## Background
University groups that study walking and whole-body motion need a small bipedal humanoid robot that they can run on a lab floor and repair themselves. Full-size machines need a crew and a large hall. We expect to sell about 60 a year as a middle-priced research instrument, so cost matters, but repair in the lab matters as much.

## Goals
- Walk forwards and sideways and turn on the spot, at 0.4 m/s in 200 mm steps.
- Squat with flat feet and the knees bent by at least 110°.
- Turn the upper body at least 75° to each side.
- Carry 0.3 kg at each hand with the arm held level. Grasping isn't needed.
- Look ahead with the labs' stereo depth camera. Its tilt may be set by hand between runs.
- Work for half an hour on one charge, walking a third of that time in bouts of up to a minute.
- Let users replace the battery and any joint drive with hand tools.

## Constraints
- At most 20 kg, so that two people can lift it easily.
- At most 1 m tall and 500 mm wide, standing with its arms down.
- Dry indoor rooms, 10 to 30 °C, level floors.
- 36 V nominal supply, charged by the labs' 42 V, 2 A chargers with a 5.5 × 2.1 mm plug.
- Camera: 90 × 25 × 25 mm, two M3 threads 45 mm apart in its back, USB-C at one end.
- Drive power must be cut by a stop on the robot and by the labs' hand-held stop, which has a three-pole M8 A-coded plug.
- It must hang from an overhead gantry by two points during tests.

# The design

### What the legs and arms must hold
I size everything at the 20 kg limit. Three cases set the joints.

- **One foot down.** The body's weight acts half the leg spacing from the standing hip. With legs 208 mm apart that is 20 × 9.81 × 0.104 = 20.4 N m of hip roll.
- **Squat.** With the thigh level, half the weight acts up to 0.2 m from each knee: 98 × 0.2 = 19.6 N m.
- **Weight on the toes.** The toe lies 116 mm ahead of the ankle: 196.2 × 0.116 = 22.8 N m.

A level arm needs far less. The hand load gives 0.3 × 9.81 × 0.278 = 0.8 N m. An arm of about 1.7 kg, centred some 100 mm out, adds 1.7 N m.

Steps of 200 mm at 0.4 m/s take 0.5 s. A knee that bends 50° and straightens in that time peaks at 314°/s.

### Joints that are also the skeleton
Motors in the trunk with belts to the joints would make light limbs, but a belt would have to cross three hip axes, and a repair would mean retensioning. I build closed joint modules instead and bolt them together with plates and forks. A user swaps one module.

Walking sideways and turning need three axes at each hip, one at the knee and two at the ankle. With the waist and five axes in each arm, that makes 23.

One module size everywhere would be simplest. The large one weighs about 0.6 kg, the ankle's 0.35 and the arm's 0.27. Large ones throughout would add 4 × 0.25 + 10 × 0.33 = 4.3 kg to an estimated 17 kg, which breaks the limit. So there are three sizes:

| Size | Where | Rated / peak | Speed |
|---|---|---|---|
| Large, 9 | waist, hips, thighs, knees | 10 / 36 N m | 60 rpm |
| Medium, 4 | ankles | 4 / 16 N m | 75 rpm |
| Small, 10 | arms | 3 / 10 N m | 75 rpm |

60 rpm is 360°/s, enough for the knee if its swing lasts 0.44 s.

### 36:1 inside a 60 mm case
The large motor gives 0.35 N m. Through 36:1 that is 12.6 N m, or about 10 after losses. One planetary stage of that ratio with a 12-tooth sun needs a 420-tooth ring, 210 mm across even at module 0.5. Two 6:1 stages share one 60-tooth ring of 48 mm pitch diameter. A strain-wave gear would have less play, but it's a costly bought part 23 times over.

At 36 N m the output sun carries 6 N m, so each of three planets sees 6 / 3 / 0.0048 = 417 N. On a 7 mm face of module 0.8, with a form factor of 0.25, the root stress is about 300 MPa and the flank pressure 1.45 GPa. Planets of case-hardened 16MnCr5 endure about 300 MPa and 1.5 GPa, so that suits short peaks; the hip roll's 20.4 N m gives 170 MPa and 1.1 GPa. The ankle's planets are 7.5 mm wide and the arm's 5 mm, which puts both near the same stress.

A crossed roller bearing takes the link's tilting load in 5 mm of length. A 4 mm dowel in each large flange can carry the torque alone: 36 / 0.017 = 2.1 kN, or 168 MPa in shear and 132 MPa against 6061, which yields at 276. Magnetic sensors read rotor and output, so the robot knows its pose when switched on.

### Three hip axes through one point
Pitch, roll and yaw meet at each hip's centre, which keeps the leg's geometry simple. The pitch modules lie end to end in the pelvis, and this sets the 208 mm spacing. Yaw above the hip would allow a narrower stance and less roll torque. It would also raise the trunk by at least the module's 58 mm and leave the 200 mm thigh empty. I put yaw in the thigh and accept the torque.

The hip fork has 5 mm cheeks of 6061. At 36 N m the drive cheek's windowed section sees about 26 MPa. The other cheek rides on a ball bearing behind the module.

### Two motors share each ankle
A medium module on the pitch axis alone gives 16 N m, short of 22.8. A large one would hang its mass at the foot. I set two medium modules in the shin and drive the foot through two rods, with 36 mm cranks and 36 mm levers. Both motors add up in pitch: 32 N m. Two small modules would give only 20.

Both rods stand on the shin's outer side, one before and one behind the ankle. Moving them oppositely pitches the foot; moving them together rolls it. At the cranks' 60° stops the lever is 18 mm, so a rod carries at most 16 / 0.018 = 890 N, or 30 MPa in the 2.5 mm walls of its 7075 eyes.

### Trunk, head and hands
The waist module carries a frame of 6 mm floor and sides. The battery lies lowest, with power board and computer on shelves above it. The shoulder modules stand outside the frame, which the width limit allows.

A driven neck would add two modules for a tilt that is set by hand. One slit link grips a tongue at each end instead, and a single M4 screw locks both hinges. Each hand is a 35 mm ball on an M10 stud.

### Supply, stop and leads
Ten cells in series give 36 V, and 42 V when full. The pack holds 36 × 6 = 216 Wh, which allows 432 W on average for half an hour. A 30 A fuse guards it, and the controller keeps the joints together within that, with twice as much allowed for a second.

The stop loop runs through a button on the back and an M8 socket, which takes the hand-held stop or a bridging plug. Both sit with switch, charge socket and fan on a panel on the frame, so the shells come off without a wire.

Leads run from module to module, 4 mm thick in the legs and 3 mm in the arms, with slack at each joint. None lies behind the shin, which closes on the thigh in a squat. The ankle's leads run inside the shin.

### Sixty robots a year
That means 480 large leg housings and 600 small ones, too few to repay casting tools. Housings, plates and forks are milled from 6061; flanges and cranks are 7075. Shafts, suns and planets are turned and hobbed, and ring gears are broached. Covers are sintered in PA12, which needs no mould and allows bosses and webs inside. Only the soles need a mould, a simple one for rubber. Bearings, stators, magnets, battery, computer and camera are bought.

### Building and opening it
Modules are built and tested first. Then come pelvis, legs, torso frame, switch panel, arms, shells and head. The battery comes out forwards once the front shell, one bar and two plugs are off. In a module, rear cover and motor come out to the rear. The hip pitch modules are slow to reach, because the pelvis must be opened.

### Check against the brief
- **Walking, 0.4 m/s:** not shown yet. Standing loads stay under the peak torques, but swing and landing loads must be worked out, and a gait found that gives the knee its 0.44 s or bends it less; to be tested. Hip roll and yaw allow sideways steps and turns.
- **Squat:** met against 110°: 130° with the ankle flexed by 30°, tapering to 120° at 0°. A lug stops the knee at 130°.
- **Upper body:** met, 90° each way against 75°, but the arms must first swing out by 12°.
- **0.3 kg at each hand:** met by estimate, 2.5 N m against 3 rated.
- **Camera:** met; two M3 screws 45 mm apart hold it to the head bracket, and both neck hinges are set by hand.
- **Half an hour:** to be tested. Walking a third of the time loads each hip roll for a sixth of it: 20.4 × √(1/6) = 8.3 N m, under the rated 10. Within a bout it is 20.4 × √(1/2) = 14.4 N m, so the motor's temperature after a minute decides. The average draw, still to be worked out, must stay under 432 W.
- **Hand-tool repair:** met for the battery. Joint drives are held by screws, but each fork's idler bearing must be eased off a stub with 0.01 mm of interference; to be tested.
- **Mass:** 17 kg estimated, to be weighed.
- **Height and width:** met, 889 and 406 mm against 1000 and 500.
- **Rooms:** built for dry rooms, without joint boots; motor temperature in a 30 °C room is to be tested.
- **Supply and charger:** met by a 5.5 × 2.1 mm socket; 6 Ah at 2 A takes 3 h, plus the taper at the end.
- **Both stops:** met while the drive rail's MOSFET switch is sound: either stop opens the loop that holds it on. If it fails closed, neither works, so before release the loop must also open a second switch.
- **Gantry:** met for quiet hanging, with an M5 thread for an eye bolt at each shoulder: 196 N on one is 14 MPa. The jerk of a fall into slack ropes has still to be worked out.
- **Cost:** not costed; quotes for 60 a year are needed.

Weak spots that I accept, all but the first:
- There are no brakes, so the robot sinks when stopped. That is why it hangs during tests. Off the gantry it could come down on someone or close a knee on a hand. The stops cut drive power, but a safe stop off the gantry is missed. Before release each driver board must be changed to short its motor's windings by itself when drive power goes. That circuit has still to be worked out: it must keep the windings shorted without a supply until the robot has come to rest, fit into the 5 mm behind the smaller boards, and brake a joint from full speed within the peak torque of its gears. Tests on the gantry must then show how slowly the robot sinks. The model still has the unchanged driver boards, which lack this shorting. Shorted motors can't balance it, so it will still topple, and the manual must keep people beyond where it can fall whenever it runs off the gantry.
- Non-stop walking, or standing on one leg for long, overloads the hip roll; holding a deep squat overloads the knees.
- Gear play is an estimated 17 arcminutes in the large joints, about 2 mm at the ankle from one hip axis.
- The stop button stands 5 mm out of the back, so a fall on the back presses it.
- The feet have no force sensors.

design.py (build123d, millimetres) builds the pieces and their assembly, and ends with product, the parts list, where each made piece names the folder of its shop programs. Its other words: bodies: what moves as one, the first standing still; joins: how the copies of a body hold; joints: a tree, each at 0 in the pose drawn; stops: copies that meet at the end of a range; loops: pins that close a linkage; couples: gears, screws, belts and cables; cables: drawn only; order: each copy with the way it comes from, and how far; show: about six seconds of the product at work; yearly: how many are made in a year; spec: the ratings, loads, sizes and flows of such a product; drives: what moves each axis; tools: tool points with their payload; balances: it walks, flies, swims or balances. Part 1 of 5:

FILE: design.py
"""A small bipedal research humanoid: 23 planetary joint modules, joined by milled plates and forks, under printed covers.

x is the robot's left, -y its front, z up. The right limbs repeat the left ones.
"""

from collections import defaultdict
from dataclasses import dataclass, replace
from functools import cache
from math import acos, cos, degrees, hypot, pi, radians, sin, sqrt, tan

from build123d import *


def quarters(*points):
    """The points and their mirror images in both axes."""
    return [(sx * x, sy * y) for x, y in points for sx, sy in ((1, 1), (-1, 1), (-1, -1), (1, -1))]


def both_sides(half):
    """A closed outline from its half at positive x."""
    half = [p for p in half if p[0]]
    return [*half, *((-p[0], *p[1:]) for p in reversed(half))]


# Skeleton
LEG_X, HIP_Z, KNEE_Z, ANKLE_Z = 104, 453, 253, 45.5
ARM_X, SHOULDER_Z = 160, 732.5

# Fits and screws
LEAD_IN = 0.4  # chamfer at seats and spigots
SLIP = 0.04  # a spigot is this much under its bore
PRESS = 0.03  # interference of a rod's bearing and of a plastic bush
KNURL = 0.08  # the crests of a knurl are this much over their bore
TIGHT = 0.02  # the seat of a bearing or dowel is this much under it; half as much for miniature bearings
CLEARANCE = {2: 2.4, 2.5: 2.9, 3: 3.4, 4: 4.5, 5: 5.5}
PITCH = {2: 0.4, 2.5: 0.45, 3: 0.5, 4: 0.7, 5: 0.8, 10: 1.5}
CAP_HEAD = {2: 3.8, 2.5: 4.5, 3: 5.5, 4: 7, 5: 8.5}  # ISO 4762
SUNK_HEAD = 2.24  # ISO 10642, times the thread's diameter
BALL_BEARINGS = {"MR84": (4, 8, 3), 686: (6, 13, 5), 688: (8, 16, 5), 6800: (10, 19, 5), 6802: (15, 24, 5)}

# Joint modules. A module's axis is z, its front face z = 0, and its sockets look along x.
SUN_TEETH, PLANET_TEETH, RING_TEETH, PLANETS = 12, 24, 60, 3  # two such stages
STAGE = 1 + RING_TEETH / SUN_TEETH
PRESSURE_ANGLE, SHIFT, SPLINE_ROOT = 20, 0.3, 0.35
BACKLASH, SPLINE_PRESS = 0.04, 0.01  # of a mesh, in modules, half from each gear; the first carrier's interference on each tooth of its sun
BUSH_PLAY = 0.03  # of a wrapped bush, pressed in an H6 or H7 bore, on its pin
LIP, BEARING_WIDTH, RETAINER = 1, 5, 2  # one behind the other, from the front face
GEARS_FRONT = LIP + BEARING_WIDTH + RETAINER
BEARING_CAP, BEARING_LAND, HUB_PLAY = 2, 1.5, 0.01  # the output bearing is a push fit, H6 and g5, and both its rings are clamped
SHIM, NIP = 0.2, 0.03  # the shim is picked from 0.15 to 0.35, so that the cap nips the outer ring by 0.02 to 0.07
HUB_END = 0.2 - LIP - BEARING_WIDTH  # the hub ends inside the narrowest bearing, so the retaining ring always bears on the inner ring
O_RING, O_RING_ROOM, RING_PLAY = 1.5, 1.2, 0.1  # cord, and its room behind the ring gear, which stands clear of the thrust disc
END_PLAY, COVER, SPIGOT_HEIGHT = 0.2, 1.5, 2
ROD_D, ROD_PLAY, ROD_BORE, ROD_SEAT, ROD_GUIDE = 1.5, 0.05, 2, 9, 1.5  # the output encoder's rod; the lengths of its seat and of its guide
ROD_SCREW, ROD_SCREW_AT, ROD_SCREW_WAY = (2, 4), (1.6, 150), (2.2, 6)  # its set screw; z and angle; the way in, and where its thread starts
ROD_MAGNET, ROD_MAGNET_GAP = (5, 2), 1.8  # diametric, on the axis: 55 mT at the output's sensor
ENCODER_RING, RING_PILOT = (14, 20, 3), 0.5  # poled like the rotor, so it has no field on the axis: 75 mT at the rotor's sensor
AIR_GAP, WINDING_HEAD, STATOR_RIM, STATOR_SLOTS, POLES, MAGNET, BACK_IRON = 0.3, 1.8, 0.8, 12, 14, 1.5, 2
THRUST_DISC, MOUNT_PLATE, MOUNT_NOSE, CUP_FLOOR, BOARD = 0.3, 2, 0.6, 1.2, 1.2
FINGERS, FINGER_PLAY, HORN = {45: 6, 135: 8, 225: 8, 315: 8}, 0.1, 5  # the motor mount's, by angle: the narrow one keys stator and cover
TERMINAL_RING, MOTOR_SOCKET, BRIDGE_PITCH = 0.8, 2.4, 8.3  # the stator's pins plug into the driver board
PHASE_PINS = [(k * BRIDGE_PITCH - 1.2, 0, 1, 1.9) for k in (1, 0, -1)]  # place, pin and the hole for its receptacle
THERMISTOR_PINS = [(x, 2.5, 0.5, 1) for x in (-7.5, -5.5)]
SOCKET, PLUG = (9, 14, 5.2), 8.5  # XT30 (2+2), right-angled: depth, width, height; how far its plug stands out
BATTERY_SOCKET, BATTERY_PLUG = (16.4, 15.8, 8.2), 8  # XT60, likewise
BATTERY_PINS = ((-16.4, 3.6, 2.7), (-16.4, -3.6, 2.7))
SOCKET_PINS = ((-13.1, 4.6, 1.9), (-13.1, -0.4, 1.9), (-14.1, -4.6, 0.9), (-12.1, -4.6, 0.9))  # from its mouth, and hole: plus, minus, CAN high, CAN low
SOCKET_ANCHORS = ((-3.1, 7.5, 1), (-3.1, -7.5, 1))


@dataclass(frozen=True)
class Module:
    name: str
    train: str  # the size whose flange, first stage, shaft and board it has
    width: float
    length: float
    corner: float
    plain: float  # length at the front without flutes
    window: tuple  # shows the ring gear: width, length, and how far it lies from the front face
    holes: tuple  # case holes in one quarter
    case_screw: float
    cover_screw: tuple  # M2 of bearing cap and rear cover, in one quarter
    bearing: tuple  # crossed roller bearing: bore, outside
    flange: tuple  # diameter, stand-out, spigot
    bolts: tuple  # circle, thread
    tooth: float
    faces: tuple  # width of the planets: output stage, first stage
    carrier: float
    pin: tuple  # the planets' pins: size, tolerance, and how far under size that is
    pin_lengths: tuple  # output stage, first stage
    pin_seat: float  # how much of an output pin is in retaining ring and flange
    bush: tuple  # in the planets: outside, and the length in each stage
    ring: float
    o_ring: float  # bore
    ring_pin: tuple  # length, angle of the first
    room: float  # bore round the motor
    rotor_bearing: int | str
    hub: float
    stator: tuple  # diameter, stack, bore
    board: float
    torque: tuple  # rated, peak, N m
    rpm: int
    grams: tuple  # stator, magnets, bearing
    case: str = ""  # the name of a housing of its own

    @property
    def orbit(self):
        return self.tooth * (SUN_TEETH + PLANET_TEETH) / 2

    @property
    def thinning(self):
        """What comes off each tooth."""
        return self.tooth * BACKLASH / 2

    @property
    def pin_d(self):
        return self.pin[0] - self.pin[2]

    @property
    def span(self):
        return self.length + COVER

    @property
    def diagonal(self):
        """From the axis to the flat of a corner."""
        return (self.width - self.corner) / sqrt(2)

    @property
    def window_depth(self):
        """Just through the wall at its ends. Before the ring gear it leaves a floor, which keeps the grease in."""
        return round(self.width / 2 - sqrt(self.ring ** 2 - self.window[0] ** 2) / 2 + 0.1, 1)

    @property
    def socket_mouth(self):
        return self.board / 2 - 1.5

    @property
    def motor_socket(self):
        """From the axis to the row of the phase pins."""
        return self.board / 2 - 7.3

    @property
    def dowel(self):
        """The dowel in the flange: diameter, and distance from the axis."""
        return self.bolts[1], self.bearing[0] / 2 - 3

    @property
    def cup_bore(self):
        return BALL_BEARINGS[self.rotor_bearing][0] - 0.3

    # The stack inside, as the z of each piece's rear face
    @property
    def second_z(self):
        return -GEARS_FRONT - END_PLAY - self.faces[0]

    @property
    def carrier_z(self):
        return self.second_z - END_PLAY - self.carrier

    @property
    def first_z(self):
        return self.carrier_z - END_PLAY - self.faces[1]

    @property
    def ring_z(self):
        return self.first_z - END_PLAY

    @property
    def disc_z(self):
        return self.ring_z - THRUST_DISC

    @property
    def stator_z(self):
        return self.disc_z - MOUNT_PLATE - 0.4 - WINDING_HEAD - self.stator[1]

    @property
    def hub_z(self):
        return self.stator_z + CUP_FLOOR + ROD_GUIDE + 0.7

    @property
    def cup_z(self):
        return self.stator_z - RING_PILOT

    @property
    def board_z(self):
        return self.stator_z - WINDING_HEAD - TERMINAL_RING - END_PLAY - MOTOR_SOCKET - BOARD

    @property
    def rod_z(self):
        return self.board_z + BOARD + ROD_MAGNET_GAP

    @property
    def rod_length(self):
        return HUB_END + ROD_SEAT - self.rod_z


LARGE = Module(
    name="Large", train="Large", width=60, length=53, corner=8.5, plain=15.5, window=(21, 9, 6.5), holes=((23, 23),), case_screw=4, cover_screw=(26, 16.5),
    bearing=(40, 51), flange=(45, 4, 16), bolts=(32, 4), tooth=0.8, faces=(7, 4), carrier=4, pin=(6, "f7", 0.02), pin_lengths=(16, 8), pin_seat=9,
    bush=(8, 6, 4), ring=56, o_ring=52, ring_pin=(12, 135), room=56.4, rotor_bearing=686, hub=18, stator=(52, 12, 36), board=54, torque=(10, 36), rpm=60,
    grams=(104, 13, 30))
SMALL = Module(
    name="Small", train="Small", width=44, length=43, corner=7, plain=0, window=(6, 5.5, 6.5), holes=((16.5, 16.5),), case_screw=2.5, cover_screw=(19.3, 13),
    bearing=(30, 41), flange=(33, 3.5, 10), bolts=(24, 3), tooth=0.5, faces=(5, 3), carrier=3, pin=(4, "h6", 0), pin_lengths=(12, 6), pin_seat=7,
    bush=(5.5, 4, 3), ring=41.2, o_ring=37, ring_pin=(10, 225), room=41.6, rotor_bearing="MR84", hub=12, stator=(38, 7, 26), board=40, torque=(3, 10), rpm=75,
    grams=(36, 5, 23))
MEDIUM = replace(
    SMALL, name="Medium", width=50, length=45.5, corner=9, plain=45.5, window=(), holes=((11.5, 22.5), (18, 17.5)), cover_screw=(22, 13), faces=(7.5, 3),
    pin_lengths=(14, 6), bush=(5.5, 6, 3), ring_pin=(12, 225), room=46, stator=(43, 7, 31), torque=(4, 16), grams=(42, 6.5, 23))
WAIST = replace(LARGE, case="Waist", plain=0, window=(21, 2.4, 17.5))  # it stands in no holder: fluted from end to end, with a slit in each flank
SLIT = (14, 1.2, 0.8)  # the line behind a small case's window: length, width, depth
SIDE_HOLE_DEPTH = 9.5  # from the rear of a small case to the M2 holes in its corners, which clear the case screws
CLAMP_Y, CLAMP_DEPTH, CLAMP_WIDTH, CLAMP_HOOK = 10, 3.5, 6, 2  # an M2 hole on each side of a socket takes the plug's clamp
LARGE_SIDE_HOLE = (3, 4)  # M2 holes in a large case's corners, for lead clips: from the rear, and beside the case screw
RING_PIN = 2.5  # two spring pins through corners of the case key the ring gear, between its stages; they are driven out inward

# Forks. A fork's frame lies in the middle of its module: z is the axis, toward the output; x runs along the link.
CHEEK = 5
LEAD_WINDOW, LEAD_SLOT = (15, 33, 9), 5  # in an arm's idler cheek: start, end, half width; and on to its end


@dataclass(frozen=True)
class Fork:
    size: Module
    plate: float  # face plate and idler plate
    reach: float  # from the flange before to this axis
    collar: float  # the round part of the bracket's base
    base: float  # half width of the base
    base_screws: tuple
    screw: float  # length of the screws into the base; those into the module are 2 longer
    idler: int
    gap: float  # from the middle to a cheek
    head: float  # radius of a cheek's end

    @property
    def half(self):
        return self.size.span / 2


LEG_FORK = Fork(LARGE, plate=3, reach=45, collar=1.5, base=30, base_screws=(-38.5, 23.5), screw=10, idler=6802, gap=35, head=22.5)
ARM_FORK = Fork(SMALL, plate=2.5, reach=40, collar=6, base=17, base_screws=(-28.5, 12), screw=8, idler=6800, gap=29, head=17.5)

# Pelvis and thigh
HOLDER_WALL, HOLDER_DEPTH, HOLDER_HALF = 3, 18.5, 35
HOLDER_SCREWS = [(depth, side * 25.5) for depth in (5, 14.3) for side in (1, -1)]
HIP_FLANGE_X = LEG_X - LEG_FORK.reach
PELVIS_HALF = HIP_FLANGE_X - LARGE.flange[1] + HOLDER_WALL
PELVIS_PLATE, PELVIS_STEP, WAIST_RECESS = 5.5, 1.5, 3
WAIST_FLANGE_Z = HIP_Z + HOLDER_HALF + PELVIS_PLATE - WAIST_RECESS
THIGH_FLANGE_Z, BRIDGE, BRIDGE_SCREWS = 322, 10, (-19.5, -6.5, 6.5, 19.5)
BRIDGE_DOWELS, LINK_DOWEL = (-13, 13), (3, 10)  # dowels carry a drive cheek's torque into the fork's bridge
HIP_CHEEK = HIP_Z - THIGH_FLANGE_Z - LARGE.flange[1] + HOLDER_WALL
KNEE_CHEEK, CHEEK_FOOT = THIGH_FLANGE_Z - KNEE_Z, 30.5
KNEE_BEND, KNEE_STOP = 130, (4, 13, 9)  # a lug on the drive cheek stops the shin's adapter: half widths at its tip and its back, and height
KNEE_WAY, CHEEK_ARCH = (22, 4), (20, 10)  # the knee's lead passes under the bridge and the hip's idler cheek: half width, depth
CLIP, CLIP_SCREWS, CHEEK_CLIP, BRIDGE_CLIP = (18, 7, 5.5), (-5.5, 5.5), 72, 20.5  # a clip holds that lead on each side of the thigh's yaw

# Shin and foot, with x counted outward from the middle of the leg
SHIN_INNER, SHIN_PLATE, SHIN_FRONT, FRONT_PLATE, SHIN_BACK = -26, 3, -28.5, 4, 13
SHIN_OUTER = SHIN_INNER + MEDIUM.span
ADAPTER_TOP, ADAPTER_BACK = KNEE_Z - HOLDER_HALF, LARGE.width / 2 + 0.5
SHIN_WAY, ANKLE_PLUG = (-25.5, -2, 107, 204, 1.5), 11  # the ankle's plugs and leads lie inside, in a pocket of the front plate: x, z, depth
SHIN_TOP, SHIN_BOTTOM, YOKE_TOP, TONGUE_Z = ADAPTER_TOP - 6, 76, 88, 202
KNEE_OUTER = LEG_FORK.half + HOLDER_WALL
CRANK_Z, CRANK, ROD_X, ROD_THICK, ROD_EYE = (175, 116), 36, 39.5, 6, 10.5
ROD_BEARING = (5, 16, 9, 5, 13)  # GEG5: bore, outside, width of ball and of ring, ball
FRONT_SCREWS = [(x, z + dz) for z in CRANK_Z for dz in (23, -23) for x in (11.5, 17.5)]
ADAPTER_SCREWS, YOKE_SCREWS = [(-10.3, 215.5), (2, 215.5)], [(-8.5, 81), (7, 81)]
TONGUE_SCREWS, YOKE_SIDE_SCREWS = [(-7, 207), (6, 207)], [(-12, 82), (2, 82)]
KNEE_PLATE_SCREWS = (-19, -12, 12, 19)
YOKE_GAP, YOKE_HALF, YOKE_EYE, CROSS_HALF = 11.5, 19.5, 9, 21
ANKLE_BUSH, BARREL = (8, 10, 7.5, 15, 1), 11.5  # flanged composite bush, 2.9 kN swinging: bore, outside, length, flange, wall
ANKLE_PIN = ANKLE_BUSH[0] - 0.02  # f7, for bushes in H7 bores
BUSH_END, CROSS_FLAT = YOKE_GAP + ANKLE_BUSH[2] - ANKLE_BUSH[4], YOKE_GAP - ANKLE_BUSH[4] - 0.05
PIN_SHOULDER, CIRCLIP, SET_SCREW_SEAT = BUSH_END + 0.05, (7.6, 0.8), (7.4, 4.5)  # DIN 471, 8: groove, thickness; the pin's waist
PIN_GROOVE = (-PIN_SHOULDER - 0.9, -PIN_SHOULDER)
CRANK_STOP, STOP_LUG = 60, (18.2, 2.6, 12)  # dead centre lies at 77. The crank's lug: radius, width, half angle
SOLE, FOOT_TOP, BLOCK_BASE, BLOCK_WALL, STUD_X, SPACER = 6, 13.5, 4.5, (20.5, 28.5), 27, 8
BLOCK_POST, BLOCK_BOSS, BLOCK_RIB = (12.5, 20), 14, (6, 32, -46)  # the post under the rod's boss, in x; that boss; the rib: thickness, z of its top, y of its toe
BLOCK_ROOT = 3.2  # radius at the roots of rib and post
FOOT_OUTLINE = [(0, -116), (27, -116, 24), (34, -72, 120), (23.5, -8, 110), (29.5, 45, 55), (26, 72, 22), (0, 72)]
FRONT_BLOCK_SCREWS, REAR_BLOCK_SCREWS = [(-8, -24.5), (8, -24.5), (0, -34)], [(-10, 27), (10, 27), (0, 41)]

# Arm
CAP_TOP, CAP_HEIGHT, CAP_RIM, CAP_ROW = 38.7, 6.8, 3.5, 4.2  # the last: from the module to the row of the cheeks' screws
CAP_SCREWS, CAP_DOWELS = {1: (-4, 4), -1: (-9, 9)}, (-10, 10)  # on the drive's side and on the idler's
ARM_LINK = CAP_TOP + CAP_HEIGHT + SMALL.span + SMALL.flange[1]  # from a fork's axis to the next flange
ELBOW_Z = SHOULDER_Z - ARM_LINK - ARM_FORK.reach
SHOULDER_FLANGE_X = ARM_X - ARM_FORK.reach
STEM_FLANGE, STEM_D, STEM_LENGTH, STEM_STUD, BALL_D = 5.5, 15, 35, 15, 35
BALL_CENTRE = sqrt(BALL_D ** 2 - STEM_D ** 2) / 2  # from its flat

# The boards' standoffs, the main switch and the stop button, as sold
STANDOFF_M = 3  # both threads, major diameter
STANDOFF_PITCH = 0.5  # thread pitch
STANDOFF_L = 6  # length of the hexagon, the height that it gives
STANDOFF_STUD = 6  # stud length
STANDOFF_AF = 5.5  # width across flats
STANDOFF_DEPTH = 4.5  # female thread depth
SWITCH_BARREL = 16  # barrel thread, major diameter
SWITCH_HEAD = 18  # head diameter
SWITCH_HEAD_H = 2  # head height
SWITCH_BUTTON = 12  # button diameter
SWITCH_RAISE = 0.3  # how far the button stands above the head
SWITCH_TRAVEL = 2.5  # button travel
SWITCH_THREAD_L = 15  # threaded length behind the panel's front
SWITCH_DEPTH = 26  # depth behind the panel's front, without the tabs
SWITCH_TABS = [[x, y] for y in (-2.5, 2.5) for x in (-4, 0, 4)]  # tabs' places, x and y: two poles
SWITCH_TAB_L = 7  # tab length
SWITCH_NUT = 18  # nut across flats
SWITCH_RING = []  # diameter of the light ring, on lit sizes
STOP_DEPTH = 28

# Torso frame and what it carries
TORSO_FLOOR = WAIST_FLANGE_Z + LARGE.flange[1] + LARGE.span
FRAME_PLATE, FRAME_DEPTH, SHELF, TOP_Z = 6, 45, 5, 765
FRAME_HALF = SHOULDER_FLANGE_X - SMALL.flange[1] - SMALL.span
FRAME_INNER = FRAME_HALF - FRAME_PLATE
BATTERY, VOLTS, PAD = (130, 86, 68), 36, (30, 16, 3)  # foam pads lie under the pack; two on each bar are squeezed by a third
BATTERY_Z = TORSO_FLOOR + FRAME_PLATE + PAD[2]
PACK_PORT, PACK_SOCKET, PACK_PLUG = (-45, -BATTERY[1] / 2, 51), (7, 7.4, 5.8), 6  # the keyed two-pole socket of its on/off input, in its front
SHELF_Z = (BATTERY_Z + BATTERY[2] + 1.3, 672)
BAR_Z, BAR = TORSO_FLOOR + 40, (16, 4)
BAR_LEADS, BAR_CLAMP_SCREWS = (-12, 0, 12), [(-21, 0), (21, 0)]
BOARD_HOLES, SHELF_BOSS, POWER_BOARD, COMPUTER = quarters((46.5, 32.5)), 2, (116, 80, 1.6), (100, 72, 1.6)
DECK = SHELF + SHELF_BOSS + STANDOFF_L
POWER_TOP, COMPUTER_TOP = SHELF_Z[0] + DECK + POWER_BOARD[2], SHELF_Z[1] + DECK + COMPUTER[2]
BUSES, BUS_PITCH = ("right arm", "right leg", "waist", "left leg", "left arm"), 17.5
PORTS = {  # sockets of the power board
    **{bus: (BUS_PITCH * k, POWER_BOARD[1] / 2) for k, bus in enumerate(BUSES, -2)},
    "battery": (-20, -POWER_BOARD[1] / 2), "computer power": (12, -POWER_BOARD[1] / 2), "computer link": (32, -POWER_BOARD[1] / 2),
    "stop": (-54, 4), "switch": (-54, 18), "charge": (54, -4), "fan": (54, 18)}
FUSE_PEG, LEG_LEAD, ARM_LEAD, NECK_LEAD = (-32.75, -17.25), 4, 3, (-13, 20)
LEAD_GRIP = 0.9 * LEG_LEAD
SENSOR_AT, SENSOR, SENSOR_HOLES = (40, 0), (24, 38, 10), [(0, -15), (0, 15)]
SHOULDER_PLATE = (10, 34, 27)  # thickness, half width, depth below the axis
SHOULDER_PLATE_X = SHOULDER_FLANGE_X - 1
LUG_X, LUG_TOP, LUG_THICK, LUG_HALF, LUG_SLOPE = 105.5, 786.5, 7, 14.5, (5.5, 6)  # the slope at its front: run and rise
LUG_SCREW, LUG_THREAD = 8, (5, 10)  # from the middle to its screws; the thread for an eye bolt, and its length
PANEL_Y, PANEL_Z, PANEL, PANEL_SCREWS = 41, 738, (147, 52, 3), (-18, 18)  # the switch panel stands on the frame, at the bottom of a well in the back
PANEL_FACE, WELL, SERVICE_WINDOW = PANEL_Y + PANEL[2], (130, 46), (36, 20)
SWITCH_X, STOP_X, FAN_X, FAN = -50, -14, 28, (40, 10, 32)
STOP_DISH = (60, 55)  # room for the fingers round the stop's head: diameter, floor
CHARGE_AT, TETHER_AT, SOCKET_DEPTH = (57, -11), (57, 11), 13  # on the panel, with y down
USB_X, USB_PORTS, USB_STACK = (-27, -9, 9, 27), (3.5, 12), (15, 16, 16)  # the computer's sockets; the middle two lie behind the service window
USB_A, USB_C = ((12, 4.5, 9), (16, 8, 13), 17), ((8.3, 2.5, 6.5), (12, 6.5, 11), 9)  # angled plugs: shell, moulding, and where the lead leaves it

# Neck and head
NECK_Z, NECK_LINK, NECK_LEAN, NECK_EYE, NECK_TONGUE, NECK_HALF, NECK_PIN = 817, 49, 17, 8, 6, 8, 6
HEAD_PIVOT = (NECK_LINK * sin(radians(NECK_LEAN)), NECK_Z + NECK_LINK * cos(radians(NECK_LEAN)))
NECK_WIDTH, NECK_ROOTS = 12, (9, 13)  # the link across, and from each pin to the root of its fork
NECK_WEB, NECK_PLAY = 1.5, 0.04  # the link's front wall, behind which it is slit; the play of its forks before the nut is turned
NECK_SCREWS = quarters((10, 10))
FACE_Y, CAMERA_Z, CAMERA, CAMERA_SCREWS, HEAD_SCREWS = -45, 863.5, (90, 25, 25), (-22.5, 22.5), (-66, 66)  # RealSense D435
CAMERA_BACK, CAMERA_BAR, NECK_FOOT = FACE_Y + CAMERA[1], 5, 5
LENS, CAMERA_PORT, HEAD_BAR = (88, 21, 2.5), 7, (72, 6)  # the port lies so far before the camera's back; the bar's half length and half height
HEAD_HALF, HEAD_TOP, HEAD_CORNER, FACE_BOTTOM = 81.5, 889, 16, 842
HEAD_SIDE = [(-55, HEAD_TOP), (-48, 841), (47, 858), (59, 875), (59, HEAD_TOP)]

# Covers
WALL, THIN_WALL, SEAM, MOVING_SEAM = 2.2, 2, 0.3, 0.8
TORSO_FRONT = [(0, 539), (93, 539), (124.5, 694), (124.5, 776.5), (41, 793), (0, 793)]
TORSO_PLAN = [(0, -66), (87.5, -66), (124.5, -41.5), (124.5, 41.5), (87.5, 66), (0, 66)]
TORSO_SIDE = [(0, 520), (40, 520), (66, 569.5), (66, 820), (0, 820)]
TORSO_EDGE, TORSO_WALL, WAIST_HOLE, SHOULDER_HOLE = 4, 2.5, 100, 62
SHELL_SCREW, SHELL_LOW_SCREW = (115, 714), (84, 590)
THIGH_HALF, THIGH_DEPTH, THIGH_CORNER, THIGH_BLEND, THIGH_SEAM = 44, (44.5, 58.5), 15, 10, 1.4
THIGH_BEVEL, THIGH_NOTCH = ((0, -58), (8, -30)), (11.5, 8)  # under the outer opening: inset and z; in the front rim, at the hip's axis: height, depth
KNEE_TOP = HIP_Z - HIP_CHEEK - MOVING_SEAM
THIGH_FLAT = [(-15.5, 15.5, 15), (-15.5, -56, 25), (-30, -80, 0), (-30, -140, 0), (30, -140, 0), (30, -60, 0), (15.5, -33, 25), (15.5, 15.5, 15)]
THIGH_SCREWS, THIGH_TIES = [(-15.5, -28), (15.5, -28)], [(x, z) for x in (-39.5, 39.5) for z in (-88, -114)]
KNEE_FLAT = [(15.5, -15, 15), (15.5, 29, 22), (30, 50, 0), (30, 80, 0), (-30, 80, 0), (-30, 47, 0), (-15.5, 27, 22), (-15.5, -15, 15)]
KNEE_COVER_SCREWS = (44.5, 64.5)
ARM_R, ARM_FLAT = 38, 35.2
POD_FLAT, POD_HALF, POD_BEVEL, POD_BLEND = 33, 28.3, 4, 6  # a pod is the arm's round, cut by flats: to a flat, to an end, the end's bevel, the flats' edges
ELBOW_TOP, ELBOW_END = (-25, 6), 36  # along the arm: the top of the elbow's pod with the radius of its corners, and its flat end
ELBOW_BLEND = ((-9, 19, 3.3), (9, 18.5, 0.1))  # the round runs out into front and back: along the arm, half width, rise
CHEEK_COVER_TOP, CHEEK_COVER_END, CHEEK_COVER_SCREWS = 43, 46.5, [(10.7, -6.2), (10.7, 6.2)]
SLEEVE_TIES = (-51, -63)


# ---------------------------------------------------------------- features that many pieces share

BASE = (Align.CENTER, Align.CENTER, Align.MIN)
TOP = (Align.CENTER, Align.CENTER, Align.MAX)
X, Y, Z = Vector(1, 0, 0), Vector(0, 1, 0), Vector(0, 0, 1)


def polar(radius, angle):
    return radius * cos(radians(angle)), radius * sin(radians(angle))


def octagon(width, height, corner):
    x, y = width / 2, height / 2
    return both_sides([(x - corner, -y), (x, corner - y), (x, y - corner), (x - corner, y)])


def mouth(at, out):
    """The place of a hole or screw in a face that looks along out."""
    return Plane(Vector(at), z_dir=Vector(out)).location


def on_face(z, points, out=1):
    return [mouth((x, y, z), out * Z) for x, y in points]


def on_side(x, points, out=1):
    return [mouth((x, y, z), out * X) for y, z in points]


def on_front(y, points, out=-1):
    return [mouth((x, y, z), out * Y) for x, z in points]


def outline(points, radius=0, mode=Mode.ADD):
    """A polygon in the open sketch; a third number in a point, or else radius, rounds that corner."""
    area = sum(a[0] * b[1] - a[1] * b[0] for a, b in zip(points, [*points[1:], points[0]]))
    face = Face(Wire.make_polygon([p[:2] for p in (points if area > 0 else points[::-1])]))
    for p in points:
        if r := (p[2] if len(p) > 2 else radius):
            face = face.fillet_2d(r, [min(face.vertices(), key=lambda v: hypot(v.X - p[0], v.Y - p[1]))])
    add(face, mode=mode)


def grown(points, by):
    """A counter-clockwise outline with every side moved outward, and its corner radii to match."""
    moved = []
    for a, p, b in zip([points[-1], *points], points, [*points[1:], points[0]]):
        u, v = Vector(p[0] - a[0], p[1] - a[1]).normalized(), Vector(b[0] - p[0], b[1] - p[1]).normalized()
        corner = Vector(p[:2]) + Vector(u.Y + v.Y, -u.X - v.X) * by / (1 + u.dot(v))
        moved.append((corner.X, corner.Y, p[2] + (by if u.cross(v).Z > 0 else -by) if len(p) > 2 and p[2] else 0))
    return moved


def prism(plane, points, start, end, radius=0, mode=Mode.ADD):
    """Extrudes an outline on a plane from one offset to another."""
    with BuildSketch(plane.offset(start), mode=Mode.PRIVATE) as sketch:
        outline(points, radius)
    extrude(plane.offset(start) * sketch.sketch_local, end - start, dir=plane.z_dir, mode=mode)


def turned(points, mode=Mode.ADD):
    """Revolves a section of (radius, z) about z."""
    with BuildSketch(mode=Mode.PRIVATE) as sketch:
        outline(points)
    revolve(Plane.XZ * sketch.sketch, Axis.Z, mode=mode)


def block(x, y, z, mode=Mode.ADD):
    with Locations((min(x), min(y), min(z))):
        Box(abs(x[1] - x[0]), abs(y[1] - y[0]), abs(z[1] - z[0]), align=Align.MIN, mode=mode)


def posts(places, diameter, height):
    with Locations(*places):
        Cylinder(diameter / 2, height, align=BASE)


def holes(places, diameter, depth):
    with Locations(*places):
        Cylinder(diameter / 2, depth, align=TOP, mode=Mode.SUBTRACT)


def tapped(places, thread, engaged):
    """Blind threads, three pitches deeper than their screws."""
    holes(places, thread, engaged + 3 * PITCH[thread] + 0.2)


def countersinks(places, diameter, depth):
    with Locations(*places):
        Cone(diameter / 2 - depth, diameter / 2, depth, align=TOP, mode=Mode.SUBTRACT)


def sunk_holes(places, thread, depth):
    holes(places, CLEARANCE[thread], depth)
    countersinks(places, SUNK_HEAD * thread, (SUNK_HEAD * thread - CLEARANCE[thread]) / 2)


def seats(places, diameter, depth):
    """Bores that fit, with their lead-in."""
    holes(places, diameter, depth)
    countersinks(places, diameter + 2 * LEAD_IN, LEAD_IN)


def spigot(place, diameter, height):
    with Locations(place):
        Cylinder(diameter / 2, height - LEAD_IN, align=BASE)
    with Locations(place * Pos(0, 0, height - LEAD_IN)):
        Cone(diameter / 2, diameter / 2 - LEAD_IN, LEAD_IN, align=BASE)


def other_hand(piece, plane=Plane.YZ):
    with BuildPart() as part:
        add(piece)
        mirror(about=plane, mode=Mode.REPLACE)
    return part.part


@cache
def teeth(count, tooth, shift, root, tip, thin):
    """An involute outline with a tooth on x; root and tip are counted in modules from the pitch circle."""
    pitch, alpha = count * tooth / 2, radians(PRESSURE_ANGLE)
    base, inner, outer = pitch * cos(alpha), pitch - root * tooth, pitch + tip * tooth
    involute = lambda a: tan(a) - a
    half = lambda r: degrees((pi / 2 + 2 * shift * tan(alpha) - thin / tooth) / count + involute(alpha) - involute(acos(min(base / r, 1))))
    radii, edges = (inner, (max(inner, base) + outer) / 2, outer), []
    for k in range(count):
        angle, following = 360 * k / count, 360 * (k + 1) / count
        edges += [
            Edge.make_three_point_arc(*(polar(r, angle - half(r)) for r in radii)),
            Edge.make_line(polar(outer, angle - half(outer)), polar(outer, angle + half(outer))),
            Edge.make_three_point_arc(*(polar(r, angle + half(r)) for r in radii[::-1])),
            Edge.make_line(polar(inner, angle + half(inner)), polar(inner, following - half(inner)))]
    return Face(Wire(edges))


def sun_teeth(size):
    return teeth(SUN_TEETH, size.tooth, SHIFT, 1.25 - SHIFT, 1 + SHIFT, size.thinning)


def spline(size):
    """The hole that is pressed on a sun's flanks, clear of its root and tip."""
    return teeth(SUN_TEETH, size.tooth, SHIFT, SPLINE_ROOT, 1.05 + SHIFT, size.thinning + SPLINE_PRESS)


def ring_gaps(size):
    return teeth(RING_TEETH, size.tooth, -SHIFT, 0.875, 1.25 - SHIFT, -size.thinning).rotate(Axis.Z, 180 / RING_TEETH)


# ---------------------------------------------------------------- joint modules

def case_holes(size):
    return quarters(*size.holes)


def cover_screws(size):
    return quarters(size.cover_screw)


def bolt_circle(size, turn=0, count=6):
    return [polar(size.bolts[0] / 2, turn + 360 * k / count) for k in range(count)]


def planet_circle(size):
    return [polar(size.orbit, 90 + 360 * k / PLANETS) for k in range(PLANETS)]


def retainer_screws(size):
    return [polar(size.dowel[1], 30 + 360 * k / PLANETS) for k in range(PLANETS)]


def flange_dowel(size):
    return [(0, -size.dowel[1])]


def board_screws(size):
    return [(1.5, size.board / 2 - 3.4), (0, 3.4 - size.board / 2)]


def board_flat(size):
    """From the axis to the four flats that let the motor mount's fingers pass."""
    return size.board / 2 - 1.6


def finger_ways(play=0, mode=Mode.ADD):
    """Strips along the case's diagonals, in the open sketch."""
    for angle, width in FINGERS.items():
        Rectangle(LARGE.width, width + play, rotation=angle, align=(Align.MIN, Align.CENTER), mode=mode)


def case_outline(size, grow=0):
    return octagon(size.width + 2 * grow, size.width + 2 * grow, size.corner + 0.6 * grow)


def radial(radius, z, angles):
    return [mouth((*polar(radius, a), z), polar(1, a)) for a in angles]


def corner_holes(size):
    return radial(size.diagonal, SIDE_HOLE_DEPTH - size.length, (45, 135, 225, 315))


def large_corner_holes():
    depth, aside = LARGE_SIDE_HOLE
    corner = (LARGE.diagonal - aside) / sqrt(2), (LARGE.diagonal + aside) / sqrt(2)
    return [mouth((x * corner[0], y * corner[1], depth - LARGE.length), (x, y, 0)) for x, y in quarters((1, 1))]


def ring_pin_z(size):
    return size.carrier_z + size.carrier / 2


def ring_pin_holes(size, radius):
    first = size.ring_pin[1]
    return radial(radius, ring_pin_z(size), (first, first + 90))


def ring_pin_depth(size):
    """Right through the ring gear's teeth."""
    return round(size.ring / 2 - size.tooth * (RING_TEETH / 2 - 2), 1)


def rod_screw(radius):
    z, angle = ROD_SCREW_AT
    return radial(radius, z, [angle])


def clamp_holes(size):
    return [mouth((x, y, CLAMP_DEPTH - size.length), (x, 0, 0)) for x, y in quarters((size.width / 2, CLAMP_Y))]


@cache
def case_blank(size):
    half = size.width / 2
    flute_start, flute_end = polar(half, 15), (half, half - size.corner - 1.5)
    with BuildPart() as blank:
        prism(Plane.XY, case_outline(size), -size.length, 0)
        if size.plain < size.length:
            with BuildSketch(Plane.XY.offset(-size.length)):  # the flanks are round between fluted corner lugs
                with BuildLine(mode=Mode.PRIVATE) as flute:
                    RadiusArc((half, 0), flute_start, -half)
                    TangentArc(flute_start, flute_end, tangent=polar(1, 105))
                    Polyline(flute_end, (half + 1, flute_end[1]), (half + 1, 0), (half, 0))
                with PolarLocations(0, 4):
                    add(Face(Wire(flute.edges())))
                mirror(about=Plane.XZ)
            extrude(amount=size.length - size.plain, dir=Z, mode=Mode.SUBTRACT)
    return blank.part


def make_housing(size):
    """The output bearing goes in from the front, against a shoulder; ring gear, thrust disc and motor mount go in from the rear."""
    half, land, last = size.width / 2, size.bearing[1] / 2 - BEARING_LAND, size.ring_z - MOUNT_NOSE
    with BuildPart() as housing:
        add(case_blank(size))
        split(bisect_by=Plane.XY.offset(-BEARING_CAP), keep=Keep.BOTTOM)
        turned([(0, 0), (land, 0), (land, -GEARS_FRONT), (size.ring / 2, -GEARS_FRONT), (size.ring / 2, last), (size.room / 2, last),
                (size.room / 2, -size.length), (0, -size.length)], Mode.SUBTRACT)
        seats(on_face(-BEARING_CAP, [(0, 0)]), size.bearing[1], LIP + BEARING_WIDTH - BEARING_CAP)
        block((-half - 1, half + 1), (-SOCKET[1] / 2 - 0.5, SOCKET[1] / 2 + 0.5), (-size.length, size.board_z + 0.5), Mode.SUBTRACT)  # socket notches
        if size.window:
            across, along, front = size.window
            flanks = [Plane.XZ.rotated((0, 0, angle)).offset(half) for angle in (0, 90, 180, 270)]
            with BuildSketch(*flanks):
                with Locations((0, -front - along / 2)):
                    RectangleRounded(across, along, min(1.2, 0.45 * along))
            extrude(amount=-size.window_depth, mode=Mode.SUBTRACT)
            if size is SMALL:
                with BuildSketch(*flanks):
                    with Locations((0, -front - along)):
                        SlotOverall(*SLIT[:2])
                extrude(amount=-SLIT[2], mode=Mode.SUBTRACT)
        tapped(on_face(-BEARING_CAP, case_holes(size)) + on_face(-size.length, case_holes(size), -1), size.case_screw, size.case_screw + 3.5)
        tapped(on_face(-BEARING_CAP, cover_screws(size)) + on_face(-size.length, cover_screws(size), -1), 2, 4.5)
        holes(clamp_holes(size), 2, 6)
        holes(ring_pin_holes(size, size.diagonal), RING_PIN, size.ring_pin[0])
        if size is LARGE:
            holes(large_corner_holes(), 2, 4)
        if size is SMALL:
            holes(corner_holes(size), 2, 6)
    return housing.part


def make_bearing_cap(size):
    """The module's front. It is centred on the output bearing and clamps its outer ring; the case screws pass through it and add their pull."""
    with BuildPart() as cap:
        add(case_blank(size))
        split(bisect_by=Plane.XY.offset(-BEARING_CAP))
        holes(on_face(0, [(0, 0)]), size.bearing[1] - 2 * BEARING_LAND, BEARING_CAP)
        seats(on_face(-BEARING_CAP, [(0, 0)], -1), size.bearing[1] + SLIP, BEARING_CAP - LIP + SHIM - NIP)
        holes(on_face(0, case_holes(size)), CLEARANCE[size.case_screw], BEARING_CAP)
        sunk_holes(on_face(0, cover_screws(size)), 2, BEARING_CAP)
    return cap.part


def make_bearing_shim(size):
    return make_ring(size.bearing[1] - 2 * BEARING_LAND, size.bearing[1] - 0.1, SHIM)


def make_plug_clamp(size):
    """Stands on the case beside a socket and hooks over the plug, so that the lead's pull goes into the case. z = 0 is its screw."""
    back, side, half = size.socket_mouth + PLUG, SOCKET[1] / 2 + SEAM, CLAMP_WIDTH / 2
    foot, top = size.width / 2 - 2, back + CLAMP_HOOK
    with BuildPart() as clamp:
        prism(Plane.XY, [(foot, side), (back, side), (back, side - 3.3), (top, side - 3.3, 1), (top, CLAMP_Y + half, 0.5), (foot, CLAMP_Y + half)], -half, half)
        with Locations((0, 0, size.length - CLAMP_DEPTH)):
            add(case_blank(size), mode=Mode.SUBTRACT)
        sunk_holes(on_side(top, [(CLAMP_Y, 0)]), 2, top - foot)
    return clamp.part


def make_rear_cover(size):
    """Carries the driver board on two bosses, and seats the motor mount's fingers. Its two horns enter between them before any pin meets its receptacle."""
    pilot, top, far = (size.room - SLIP) / 2, HORN - size.length, size.width
    with BuildPart() as cover:
        turned([(pilot - 1.5, -size.length), (pilot, -size.length), (pilot, top - LEAD_IN), (pilot - LEAD_IN, top), (pilot - 1.5, top)])
        with BuildSketch(Plane.XY.offset(-size.length)):
            finger_ways(FINGER_PLAY)
            for side in (1, -1):
                outline([(0, 0), (side * far, far), (side * far, -far)])
        extrude(amount=HORN, dir=Z, mode=Mode.SUBTRACT)
        prism(Plane.XY, case_outline(size), -size.span, -size.length)
        posts(on_face(-size.length, board_screws(size)), 5.5, size.length + size.board_z)
        for x, y in board_screws(size):
            block((x - 2.75, x + 2.75), (y, y * (pilot - 1) / abs(y)), (-size.length, top))
        holes(on_face(size.board_z, board_screws(size)), 2, size.span + size.board_z)
        holes(on_face(-size.span, case_holes(size), -1), CLEARANCE[size.case_screw], COVER)
        sunk_holes(on_face(-size.span, cover_screws(size), -1), 2, COVER)
    return cover.part


def make_output_flange(size):
    """The second stage's carrier. Its dowel clocks the link and carries the torque; a set screw, reached from the rim, holds the encoder's rod."""
    diameter, out, pilot = size.flange
    hub, tip, end, (way_in, thread_start) = (size.bearing[0] - HUB_PLAY) / 2, (pilot - SLIP) / 2, HUB_END, ROD_SCREW_WAY
    with BuildPart() as flange:
        turned([(0, end), (hub - LEAD_IN, end), (hub, end + LEAD_IN), (hub, -LIP), (diameter / 2, -LIP), (diameter / 2, out - LEAD_IN),
                (diameter / 2 - LEAD_IN, out), (tip, out), (tip, out + SPIGOT_HEIGHT - LEAD_IN), (tip - LEAD_IN, out + SPIGOT_HEIGHT), (0, out + SPIGOT_HEIGHT)])
        tapped(on_face(out, bolt_circle(size)), size.bolts[1], 2 * size.bolts[1])
        holes(on_face(out, flange_dowel(size)), size.dowel[0] - TIGHT, size.dowel[0] + 0.5)
        holes(on_face(end, flange_dowel(size), -1), 2.5, out - end)  # the dowel is driven out through this thread
        tapped(on_face(end, retainer_screws(size), -1), 2.5, 3.8)
        holes(on_face(-GEARS_FRONT, planet_circle(size), -1), size.pin_d - TIGHT, size.pin_seat)
        holes(on_face(end, [(0, 0)], -1), ROD_D + ROD_PLAY, ROD_SEAT)
        holes(rod_screw(diameter / 2), way_in, diameter / 2 - thread_start)
        holes(rod_screw(thread_start), ROD_SCREW[0], thread_start - 0.1)
    return flange.part


def make_retaining_ring(size):
    """Screwed to the flange, it clamps the bearing's inner ring, steadies the pins, and is the planets' thrust face."""
    with BuildPart() as ring:
        add(make_ring(ROD_D + 1.5, size.bearing[0] + 4, RETAINER))
        holes(on_face(RETAINER, planet_circle(size)), size.pin_d + TIGHT, RETAINER)
        sunk_holes(on_face(0, retainer_screws(size), -1), 2.5, RETAINER)
    return ring.part


def make_ring_gear(size):
    """It slides in against the shoulder and is turned until its pins enter. An O-ring on its rear step pushes the motor mount onto the cover."""
    outer, front, back, step = (size.ring - SLIP) / 2, -GEARS_FRONT, size.ring_z + RING_PLAY, size.ring_z + O_RING_ROOM
    thin, band = outer - 2.8, ring_pin_z(size) + RING_PIN / 2 + 1.05
    waist = [] if size is LARGE else [(outer, band), (thin, band), (thin, front - 1.2), (outer, front - 1.2)]
    with BuildPart() as ring:
        turned([(0, back), (size.o_ring / 2, back), (size.o_ring / 2, step), (outer, step), *waist, (outer, front - LEAD_IN), (outer - LEAD_IN, front), (0, front)])
        extrude(Pos(0, 0, size.ring_z) * ring_gaps(size), -size.ring_z, dir=Z, mode=Mode.SUBTRACT)
        holes(ring_pin_holes(size, outer), RING_PIN, ring_pin_depth(size))
    return ring.part


def make_o_ring(size):
    with BuildPart() as ring:
        Torus((size.o_ring + O_RING) / 2, O_RING / 2)
    return ring.part


def make_planet(size, first=False):
    """Its bore is ground to the bush's size, H6, as ISO 3547 asks: the bush brings its own interference."""
    face = size.faces[first]
    with BuildPart() as planet:
        extrude(teeth(PLANET_TEETH, size.tooth, -SHIFT, 1.25 + SHIFT, 1 - SHIFT, size.thinning), face, dir=Z)
        holes(on_face(face, [(0, 0)]), size.bush[0], face)
    return planet.part


def make_planet_bush(size, first=False):
    return make_ring(size.pin_d + BUSH_PLAY, size.bush[0], size.bush[1 + first])


def make_thrust_disc(size):
    """Keeps the first planets off the motor mount. The first sun passes through it."""
    return make_ring(round(size.tooth * (SUN_TEETH + 2 + 2 * SHIFT) + 0.5, 1), size.ring - 0.3, THRUST_DISC)

def make_sun(size):
    """The second stage's sun. Its teeth are also the spline on which the first carrier sits."""
    with BuildPart() as sun:
        extrude(sun_teeth(size), -GEARS_FRONT - END_PLAY - size.carrier_z, dir=Z)
        holes(on_face(0, [(0, 0)], -1), ROD_BORE, size.length)
    return sun.part


def make_carrier(size):
    with BuildPart() as carrier:
        Cylinder(size.orbit + size.pin[0] / 2 + 2, size.carrier, align=BASE)
        extrude(spline(size), size.carrier, dir=Z, mode=Mode.SUBTRACT)
        holes(on_face(size.carrier, planet_circle(size)), size.pin_d - TIGHT, size.carrier)
    return carrier.part


def rotor_bearing_places(size):
    """The z of the rear faces of the two bearings."""
    return size.disc_z - 0.3 - BALL_BEARINGS[size.rotor_bearing][2], size.hub_z


def make_rotor_shaft(size):
    """Hollow, with the first sun cut on its front end. Its rear end has a straight knurl, which bites into the rotor's cup."""
    bore, _, width = BALL_BEARINGS[size.rotor_bearing]
    shoulder, collar, end = rotor_bearing_places(size)[0] + width, bore / 2 + size.tooth * 0.9, size.cup_z + ROD_GUIDE
    knurl = (size.cup_bore + KNURL) / 2
    with BuildPart() as shaft:
        turned([(0, end), (knurl - 0.2, end), (knurl, end + 0.2), (knurl, size.hub_z), (bore / 2, size.hub_z), (bore / 2, shoulder), (collar, shoulder),
                (collar, size.first_z), (0, size.first_z)])
        extrude(Pos(0, 0, size.first_z) * sun_teeth(size), size.faces[1], dir=Z)
        holes(on_face(0, [(0, 0)]), ROD_BORE, size.length)
    return shaft.part


def make_rod_guide(size):
    """Pressed in the rotor cup's bore behind the shaft, it keeps the encoder's rod on the axis, close to its magnet."""
    outer = (size.cup_bore + PRESS) / 2
    with BuildPart() as guide:
        turned([(0, 0), (outer, 0), (outer, ROD_GUIDE - 0.3), (outer - 0.3, ROD_GUIDE), (0, ROD_GUIDE)])
        holes(on_face(ROD_GUIDE, [(0, 0)]), ROD_D + ROD_PLAY, ROD_GUIDE)
    return guide.part


def make_motor_mount(size):
    """A can that holds the stator in its bore and the rotor's bearings in its hub. It slides into the case, and comes out by its four fingers."""
    _, outside, width = BALL_BEARINGS[size.rotor_bearing]
    can, nose, seat = (size.room - SLIP) / 2, (size.ring - 0.6) / 2, (size.stator[0] + SLIP) / 2
    front, back, stack_front, end = size.disc_z, size.disc_z - MOUNT_PLATE, size.stator_z + size.stator[1], -size.length
    front_bearing, rear_bearing = rotor_bearing_places(size)
    with BuildPart() as mount:
        turned([(0, front), (nose, front), (nose, front - MOUNT_NOSE), (can - 0.15, front - MOUNT_NOSE), (can, front - MOUNT_NOSE - 0.15), (can, end),
                (seat, end), (seat, stack_front), (seat - STATOR_RIM, stack_front), (seat - STATOR_RIM, back), (size.hub / 2, back),
                (size.hub / 2, size.hub_z), (0, size.hub_z)])
        with BuildSketch(Plane.XY.offset(end)):
            Circle(size.room)
            finger_ways(mode=Mode.SUBTRACT)
        extrude(amount=size.cup_z - end, mode=Mode.SUBTRACT)
        holes(on_face(0, [(0, 0)]), outside - 1, size.length)
        seats(on_face(front, [(0, 0)]), outside - TIGHT / 2, front - front_bearing)
        holes(on_face(rear_bearing, [(0, 0)], -1), outside - TIGHT / 2, width)
    return mount.part


def magnet_ring(size):
    outer = size.stator[2] / 2 - AIR_GAP
    return outer - MAGNET, outer


def make_rotor_cup(size):
    """The magnets' back iron, with 1.6 T in its wall. They are bonded round it; the encoder ring sits on its rear."""
    wall, boss, pilot = magnet_ring(size)[0] - SLIP / 2, BALL_BEARINGS[size.rotor_bearing][0] / 2 + 0.8, (ENCODER_RING[0] - SLIP) / 2
    shoulder, floor = size.stator_z + size.stator[1], size.stator_z + CUP_FLOOR
    with BuildPart() as cup:
        turned([(0, size.cup_z), (pilot, size.cup_z), (pilot, size.stator_z), (wall - LEAD_IN, size.stator_z), (wall, size.stator_z + LEAD_IN), (wall, shoulder),
                (wall + 0.8, shoulder), (wall + 0.8, shoulder + 0.8), (wall - BACK_IRON, shoulder + 0.8), (wall - BACK_IRON, floor), (boss + 1.5, floor),
                (boss + 1.5, floor + ROD_GUIDE), (boss, floor + ROD_GUIDE), (boss, size.hub_z), (0, size.hub_z)])
        holes(on_face(0, [(0, 0)]), size.cup_bore, size.length)
    return cup.part


def make_driver_board(size):
    with BuildPart() as board:
        with BuildSketch():
            Circle(size.board / 2)
            Rectangle(2 * board_flat(size), 2 * board_flat(size), rotation=45, mode=Mode.INTERSECT)
        extrude(amount=BOARD)
        holes(on_face(BOARD, board_screws(size)), 2.2, BOARD)
        for x, y, _, drill in PHASE_PINS + THERMISTOR_PINS:
            holes(on_face(BOARD, [(x, y + size.motor_socket)]), drill, BOARD)
        for x, y, drill in SOCKET_PINS + SOCKET_ANCHORS:
            holes(on_face(BOARD, [(side * (size.socket_mouth + x), -side * y) for side in (1, -1)]), drill, BOARD)
    return board.part


def make_motor_socket():
    """Five pin receptacles in a carrier. It stands on z = 0, and their barrels are soldered in the board."""
    left, right, bump = PHASE_PINS[-1][0] - 1.5, PHASE_PINS[0][0] + 1.5, THERMISTOR_PINS[0][1] + 1
    with BuildPart() as socket:
        block((left, right), (-1.5, 1.5), (0, MOTOR_SOCKET))
        block((THERMISTOR_PINS[0][0] - 1, THERMISTOR_PINS[1][0] + 1), (0, bump), (0, MOTOR_SOCKET))
        for x, y, pin, drill in PHASE_PINS + THERMISTOR_PINS:
            posts(on_face(0, [(x, y)], -1), drill - 0.1, BOARD + 1)
            holes(on_face(MOTOR_SOCKET, [(x, y)]), pin, MOTOR_SOCKET + BOARD + 1)
    return socket.part


def make_stator(size):
    """Its coils and its thermistor end in a terminal ring with five pins, so no wire lies near the rotor. A fork on that ring keys it to the mount."""
    diameter, stack, bore = size.stator
    shoe, coil, ring = bore / 2 + 1, diameter / 2 - 1.5, -WINDING_HEAD - TERMINAL_RING
    key = min(FINGERS, key=FINGERS.get)
    with BuildPart() as stator:
        with BuildSketch():
            Circle(shoe)
            Circle(bore / 2, mode=Mode.SUBTRACT)
            with PolarLocations(bore / 2, STATOR_SLOTS, 180 / STATOR_SLOTS):
                Rectangle(3, 1.5, mode=Mode.SUBTRACT)
        extrude(amount=stack)
        add(make_ring(2 * coil - 1, diameter, stack))
        with BuildSketch(Plane.XY.offset(-WINDING_HEAD)):  # one coil on each tooth
            with PolarLocations(0, STATOR_SLOTS):
                outline([polar(shoe - 0.3, -11), polar(coil, -11), polar(coil, 11), polar(shoe - 0.3, 11)])
        extrude(amount=stack + 2 * WINDING_HEAD)
        with Locations((0, 0, ring)):
            add(make_ring(2 * size.motor_socket - 2.8, 2 * coil + 1, TERMINAL_RING))
        with BuildSketch(Plane.XY.offset(ring)):
            Rectangle(size.room, FINGERS[key] + 5, rotation=key, align=(Align.MIN, Align.CENTER))
            Circle(size.room / 2 - SEAM, mode=Mode.INTERSECT)
            Circle(coil + 0.2, mode=Mode.SUBTRACT)
            finger_ways(FINGER_PLAY, Mode.SUBTRACT)
        extrude(amount=-ring - RING_PILOT - END_PLAY, dir=Z)
        for x, y, pin, _ in PHASE_PINS + THERMISTOR_PINS:
            posts(on_face(ring, [(x, y + size.motor_socket)], -1), pin, END_PLAY + MOTOR_SOCKET + BOARD)
    return stator.part


def make_magnets(size):
    inner, outer = magnet_ring(size)
    with BuildPart() as magnets:
        with BuildSketch():
            Circle(outer)
            Circle(inner, mode=Mode.SUBTRACT)
            with PolarLocations(outer, POLES):
                Rectangle(2, 0.8, mode=Mode.SUBTRACT)
        extrude(amount=size.stator[1])
    return magnets.part


def make_ring(bore, outside, width):
    with BuildPart() as ring:
        turned([(bore / 2, 0), (outside / 2, 0), (outside / 2, width), (bore / 2, width)])
    return ring.part


def make_circlip():
    groove, thick = CIRCLIP
    with BuildPart() as clip:
        with BuildSketch():
            with Locations((0, 0.3)):
                Circle(groove / 2 + 1.2)
            with Locations((0, -4.7)):
                RectangleRounded(6.6, 3.6, 1)
            Circle(groove / 2, mode=Mode.SUBTRACT)
            Rectangle(1.8, groove, align=(Align.CENTER, Align.MAX), mode=Mode.SUBTRACT)
            with Locations((-2.1, -5.4), (2.1, -5.4)):
                Circle(0.6, mode=Mode.SUBTRACT)
        extrude(amount=thick)
    return clip.part


def make_ankle_bush():
    """Its flange stands on z = 0."""
    _, outside, length, flange, wall = ANKLE_BUSH
    inner, end = (ANKLE_PIN + BUSH_PLAY) / 2, wall - length
    with BuildPart() as bush:
        turned([(inner, end), (outside / 2 - 0.2, end), (outside / 2, end + 0.6), (outside / 2, 0), (flange / 2, 0), (flange / 2, wall), (inner, wall, 0.9)])
    return bush.part


def make_spring_pin(length):
    """As it sits in its hole, with its slot closed."""
    r = RING_PIN / 2
    with BuildPart() as pin:
        turned([(0.6 * r, -length), (0.8 * r, -length), (r, 0.5 - length), (r, -0.5), (0.8 * r, 0), (0.6 * r, 0)])
    return pin.part


def make_roller_ring(size, outer):
    """A ring of the crossed roller bearing; the rollers are the ridge on the inner one."""
    bore, outside = size.bearing
    pitch, middle, roller = (bore + outside) / 4, BEARING_WIDTH / 2, 1.4
    rim, track = (outside / 2, pitch + 0.25) if outer else (bore / 2, pitch - 0.25)
    ridge = track if outer else pitch
    with BuildPart() as ring:
        turned([(rim, 0), (track, 0), (track, middle - roller), *([] if outer else [(ridge, middle - roller)]), (ridge + roller, middle),
                *([] if outer else [(ridge, middle + roller)]), (track, middle + roller), (track, BEARING_WIDTH), (rim, BEARING_WIDTH)])
    return ring.part


def make_ball_ring(number, outer):
    bore, outside, width = BALL_BEARINGS[number]
    split = bore + 0.32 * (outside - bore)
    return make_ring(split + 0.1, outside, width) if outer else make_ring(bore, split, width)


def keyed_mouth(socket):
    half, top = socket[1] / 2 - 0.7, socket[2] - 0.7
    return [(-half, 0.7), (half - 1.3, 0.7), (half, 2), (half, top), (-half, top)]


def make_socket(sizes, pins=()):
    """It opens along x and stands on z = 0. The modules' XT30 (2+2) has two power and two bus contacts, which come down behind it, and two anchors."""
    depth, width, height = sizes
    with BuildPart() as socket:
        block((-depth, 0), (-width / 2, width / 2), (0, height))
        prism(Plane.YZ, keyed_mouth(sizes), -height, 0, mode=Mode.SUBTRACT)
        for x, y, drill in pins:
            half, top = drill / 2 - 0.2, height / 2 + drill / 2
            block((x - half, max(x + half, -depth)), (y - half - 0.3 * (x > -depth), y + half + 0.3 * (x > -depth)), (top - 2 * half, top))
            posts(on_face(top - half, [(x, y)], -1), 1.9 * half, top - half + POWER_BOARD[2])
    return socket.part


def make_plug(socket, out):
    """The leads are soldered in and moulded over; where a chain passes a module by one socket, two share its plug."""
    _, width, height = socket
    with BuildPart() as plug:
        block((0, out), (-width / 2, width / 2), (0, height))
        prism(Plane.YZ, keyed_mouth(socket), 0.2 - height, 0)
    return plug.part


# ---------------------------------------------------------------- fasteners

def hexagon_socket(top, thread, depth):
    with BuildSketch(Plane.XY.offset(top), mode=Mode.PRIVATE) as key:
        RegularPolygon(thread / 2, 6, major_radius=False)
    extrude(Plane.XY.offset(top) * key.sketch_local, -depth, mode=Mode.SUBTRACT)


def make_cap_screw(thread, length, head=None):
    head, r, rim = head or thread, thread / 2, CAP_HEAD[thread] / 2
    with BuildPart() as screw:
        turned([(0, -length), (0.76 * r, -length), (r, 0.12 * thread - length), (r, 0), (rim, 0), (rim, 0.9 * head), (0.9 * rim, head), (0, head)])
        hexagon_socket(head, 0.8 * thread, 0.55 * head)
    return screw.part


def make_countersunk_screw(thread, length):
    r, rim = thread / 2, SUNK_HEAD * thread / 2
    with BuildPart() as screw:
        turned([(0, -length), (0.8 * r, -length), (r, 0.1 * thread - length), (r, r - rim), (rim, 0), (0, 0)])
        hexagon_socket(0, 0.63 * thread, 0.44 * thread)
    return screw.part


def make_pan_screw(thread, length, rim, head, point=0.12):
    r = thread / 2
    with BuildPart() as screw:
        turned([(0, -length), (r * (1 - point), -length), (r, point * thread - length), (r, 0), (rim / 2, 0), (rim / 2, 0.45 * head), (0.3 * rim, head), (0, head)])
    return screw.part


def make_set_screw(thread, length):
    r = thread / 2
    with BuildPart() as screw:
        turned([(0, -length), (0.76 * r, -length), (r, 0.12 * thread - length), (r, 0), (0, 0)])
        hexagon_socket(0, r, r)
    return screw.part


def make_dowel(diameter, length):
    r, end = diameter / 2, 0.1 * diameter
    with BuildPart() as dowel:
        turned([(0, 0), (r - end, 0), (r, end), (r, length - end), (r - end, length), (0, length)])
    return dowel.part


# ---------------------------------------------------------------- brackets and forks

def flange_seat(size, face, out, thickness):
    """The pilot bore, dowel hole and six countersunk holes with which a piece sits on an output flange; face is the side of the screw heads."""
    seats(on_face(face - out * thickness, [(0, 0)], -out), size.flange[2], thickness)
    holes(on_face(face, flange_dowel(size), out), size.dowel[0] + TIGHT, thickness)
    sunk_holes(on_face(face, bolt_circle(size), out), size.bolts[1], thickness)


def base_screws(fork):
    x, y = fork.base_screws
    return [(x, y), (x, -y)]


def base_bolts(fork):
    """Where the heads of the flange screws bear in a bracket's base."""
    grip = 8 if fork is LEG_FORK else 10
    return on_side(grip - fork.reach, bolt_circle(fork.size))


def make_bracket_base(fork):
    """Bolts to a flange and carries the next module between two plates."""
    size, start = fork.size, -fork.reach
    face = -size.width / 2 - SEAM
    with BuildPart() as base:
        block((start + fork.collar, face), (-fork.base, fork.base), (-fork.half, fork.half))
        posts(on_side(start, [(0, 0)]), size.flange[0] - 1, fork.collar)
        seats(on_side(start, [(0, 0)], -1), size.flange[2], face - start)
        holes(on_side(face, bolt_circle(size)), CLEARANCE[size.bolts[1]], face - start)
        holes(on_side(face, flange_dowel(size)), size.dowel[0] + TIGHT, face - start)
        holes(on_side(face, [(0, 0)]), size.bolts[0] + CAP_HEAD[size.bolts[1]] + 0.5, face - base_bolts(fork)[0].position.X)
        for side in (1, -1):
            tapped(on_face(side * fork.half, base_screws(fork), side), size.case_screw, size.case_screw + 3)
    return base.part


def plate_outline(fork, tail, tail_half):
    """The module's outline, run on to x = tail."""
    half, corner = fork.size.width / 2, fork.size.corner - 1.5
    waist = [(corner - half, half), (-half - 1, tail_half, 3)] if tail_half < half else []
    side = [(half, half - corner), (half - corner, half), *waist, (tail, tail_half)]
    return [*side, *((p[0], -p[1], *p[2:]) for p in reversed(side))]
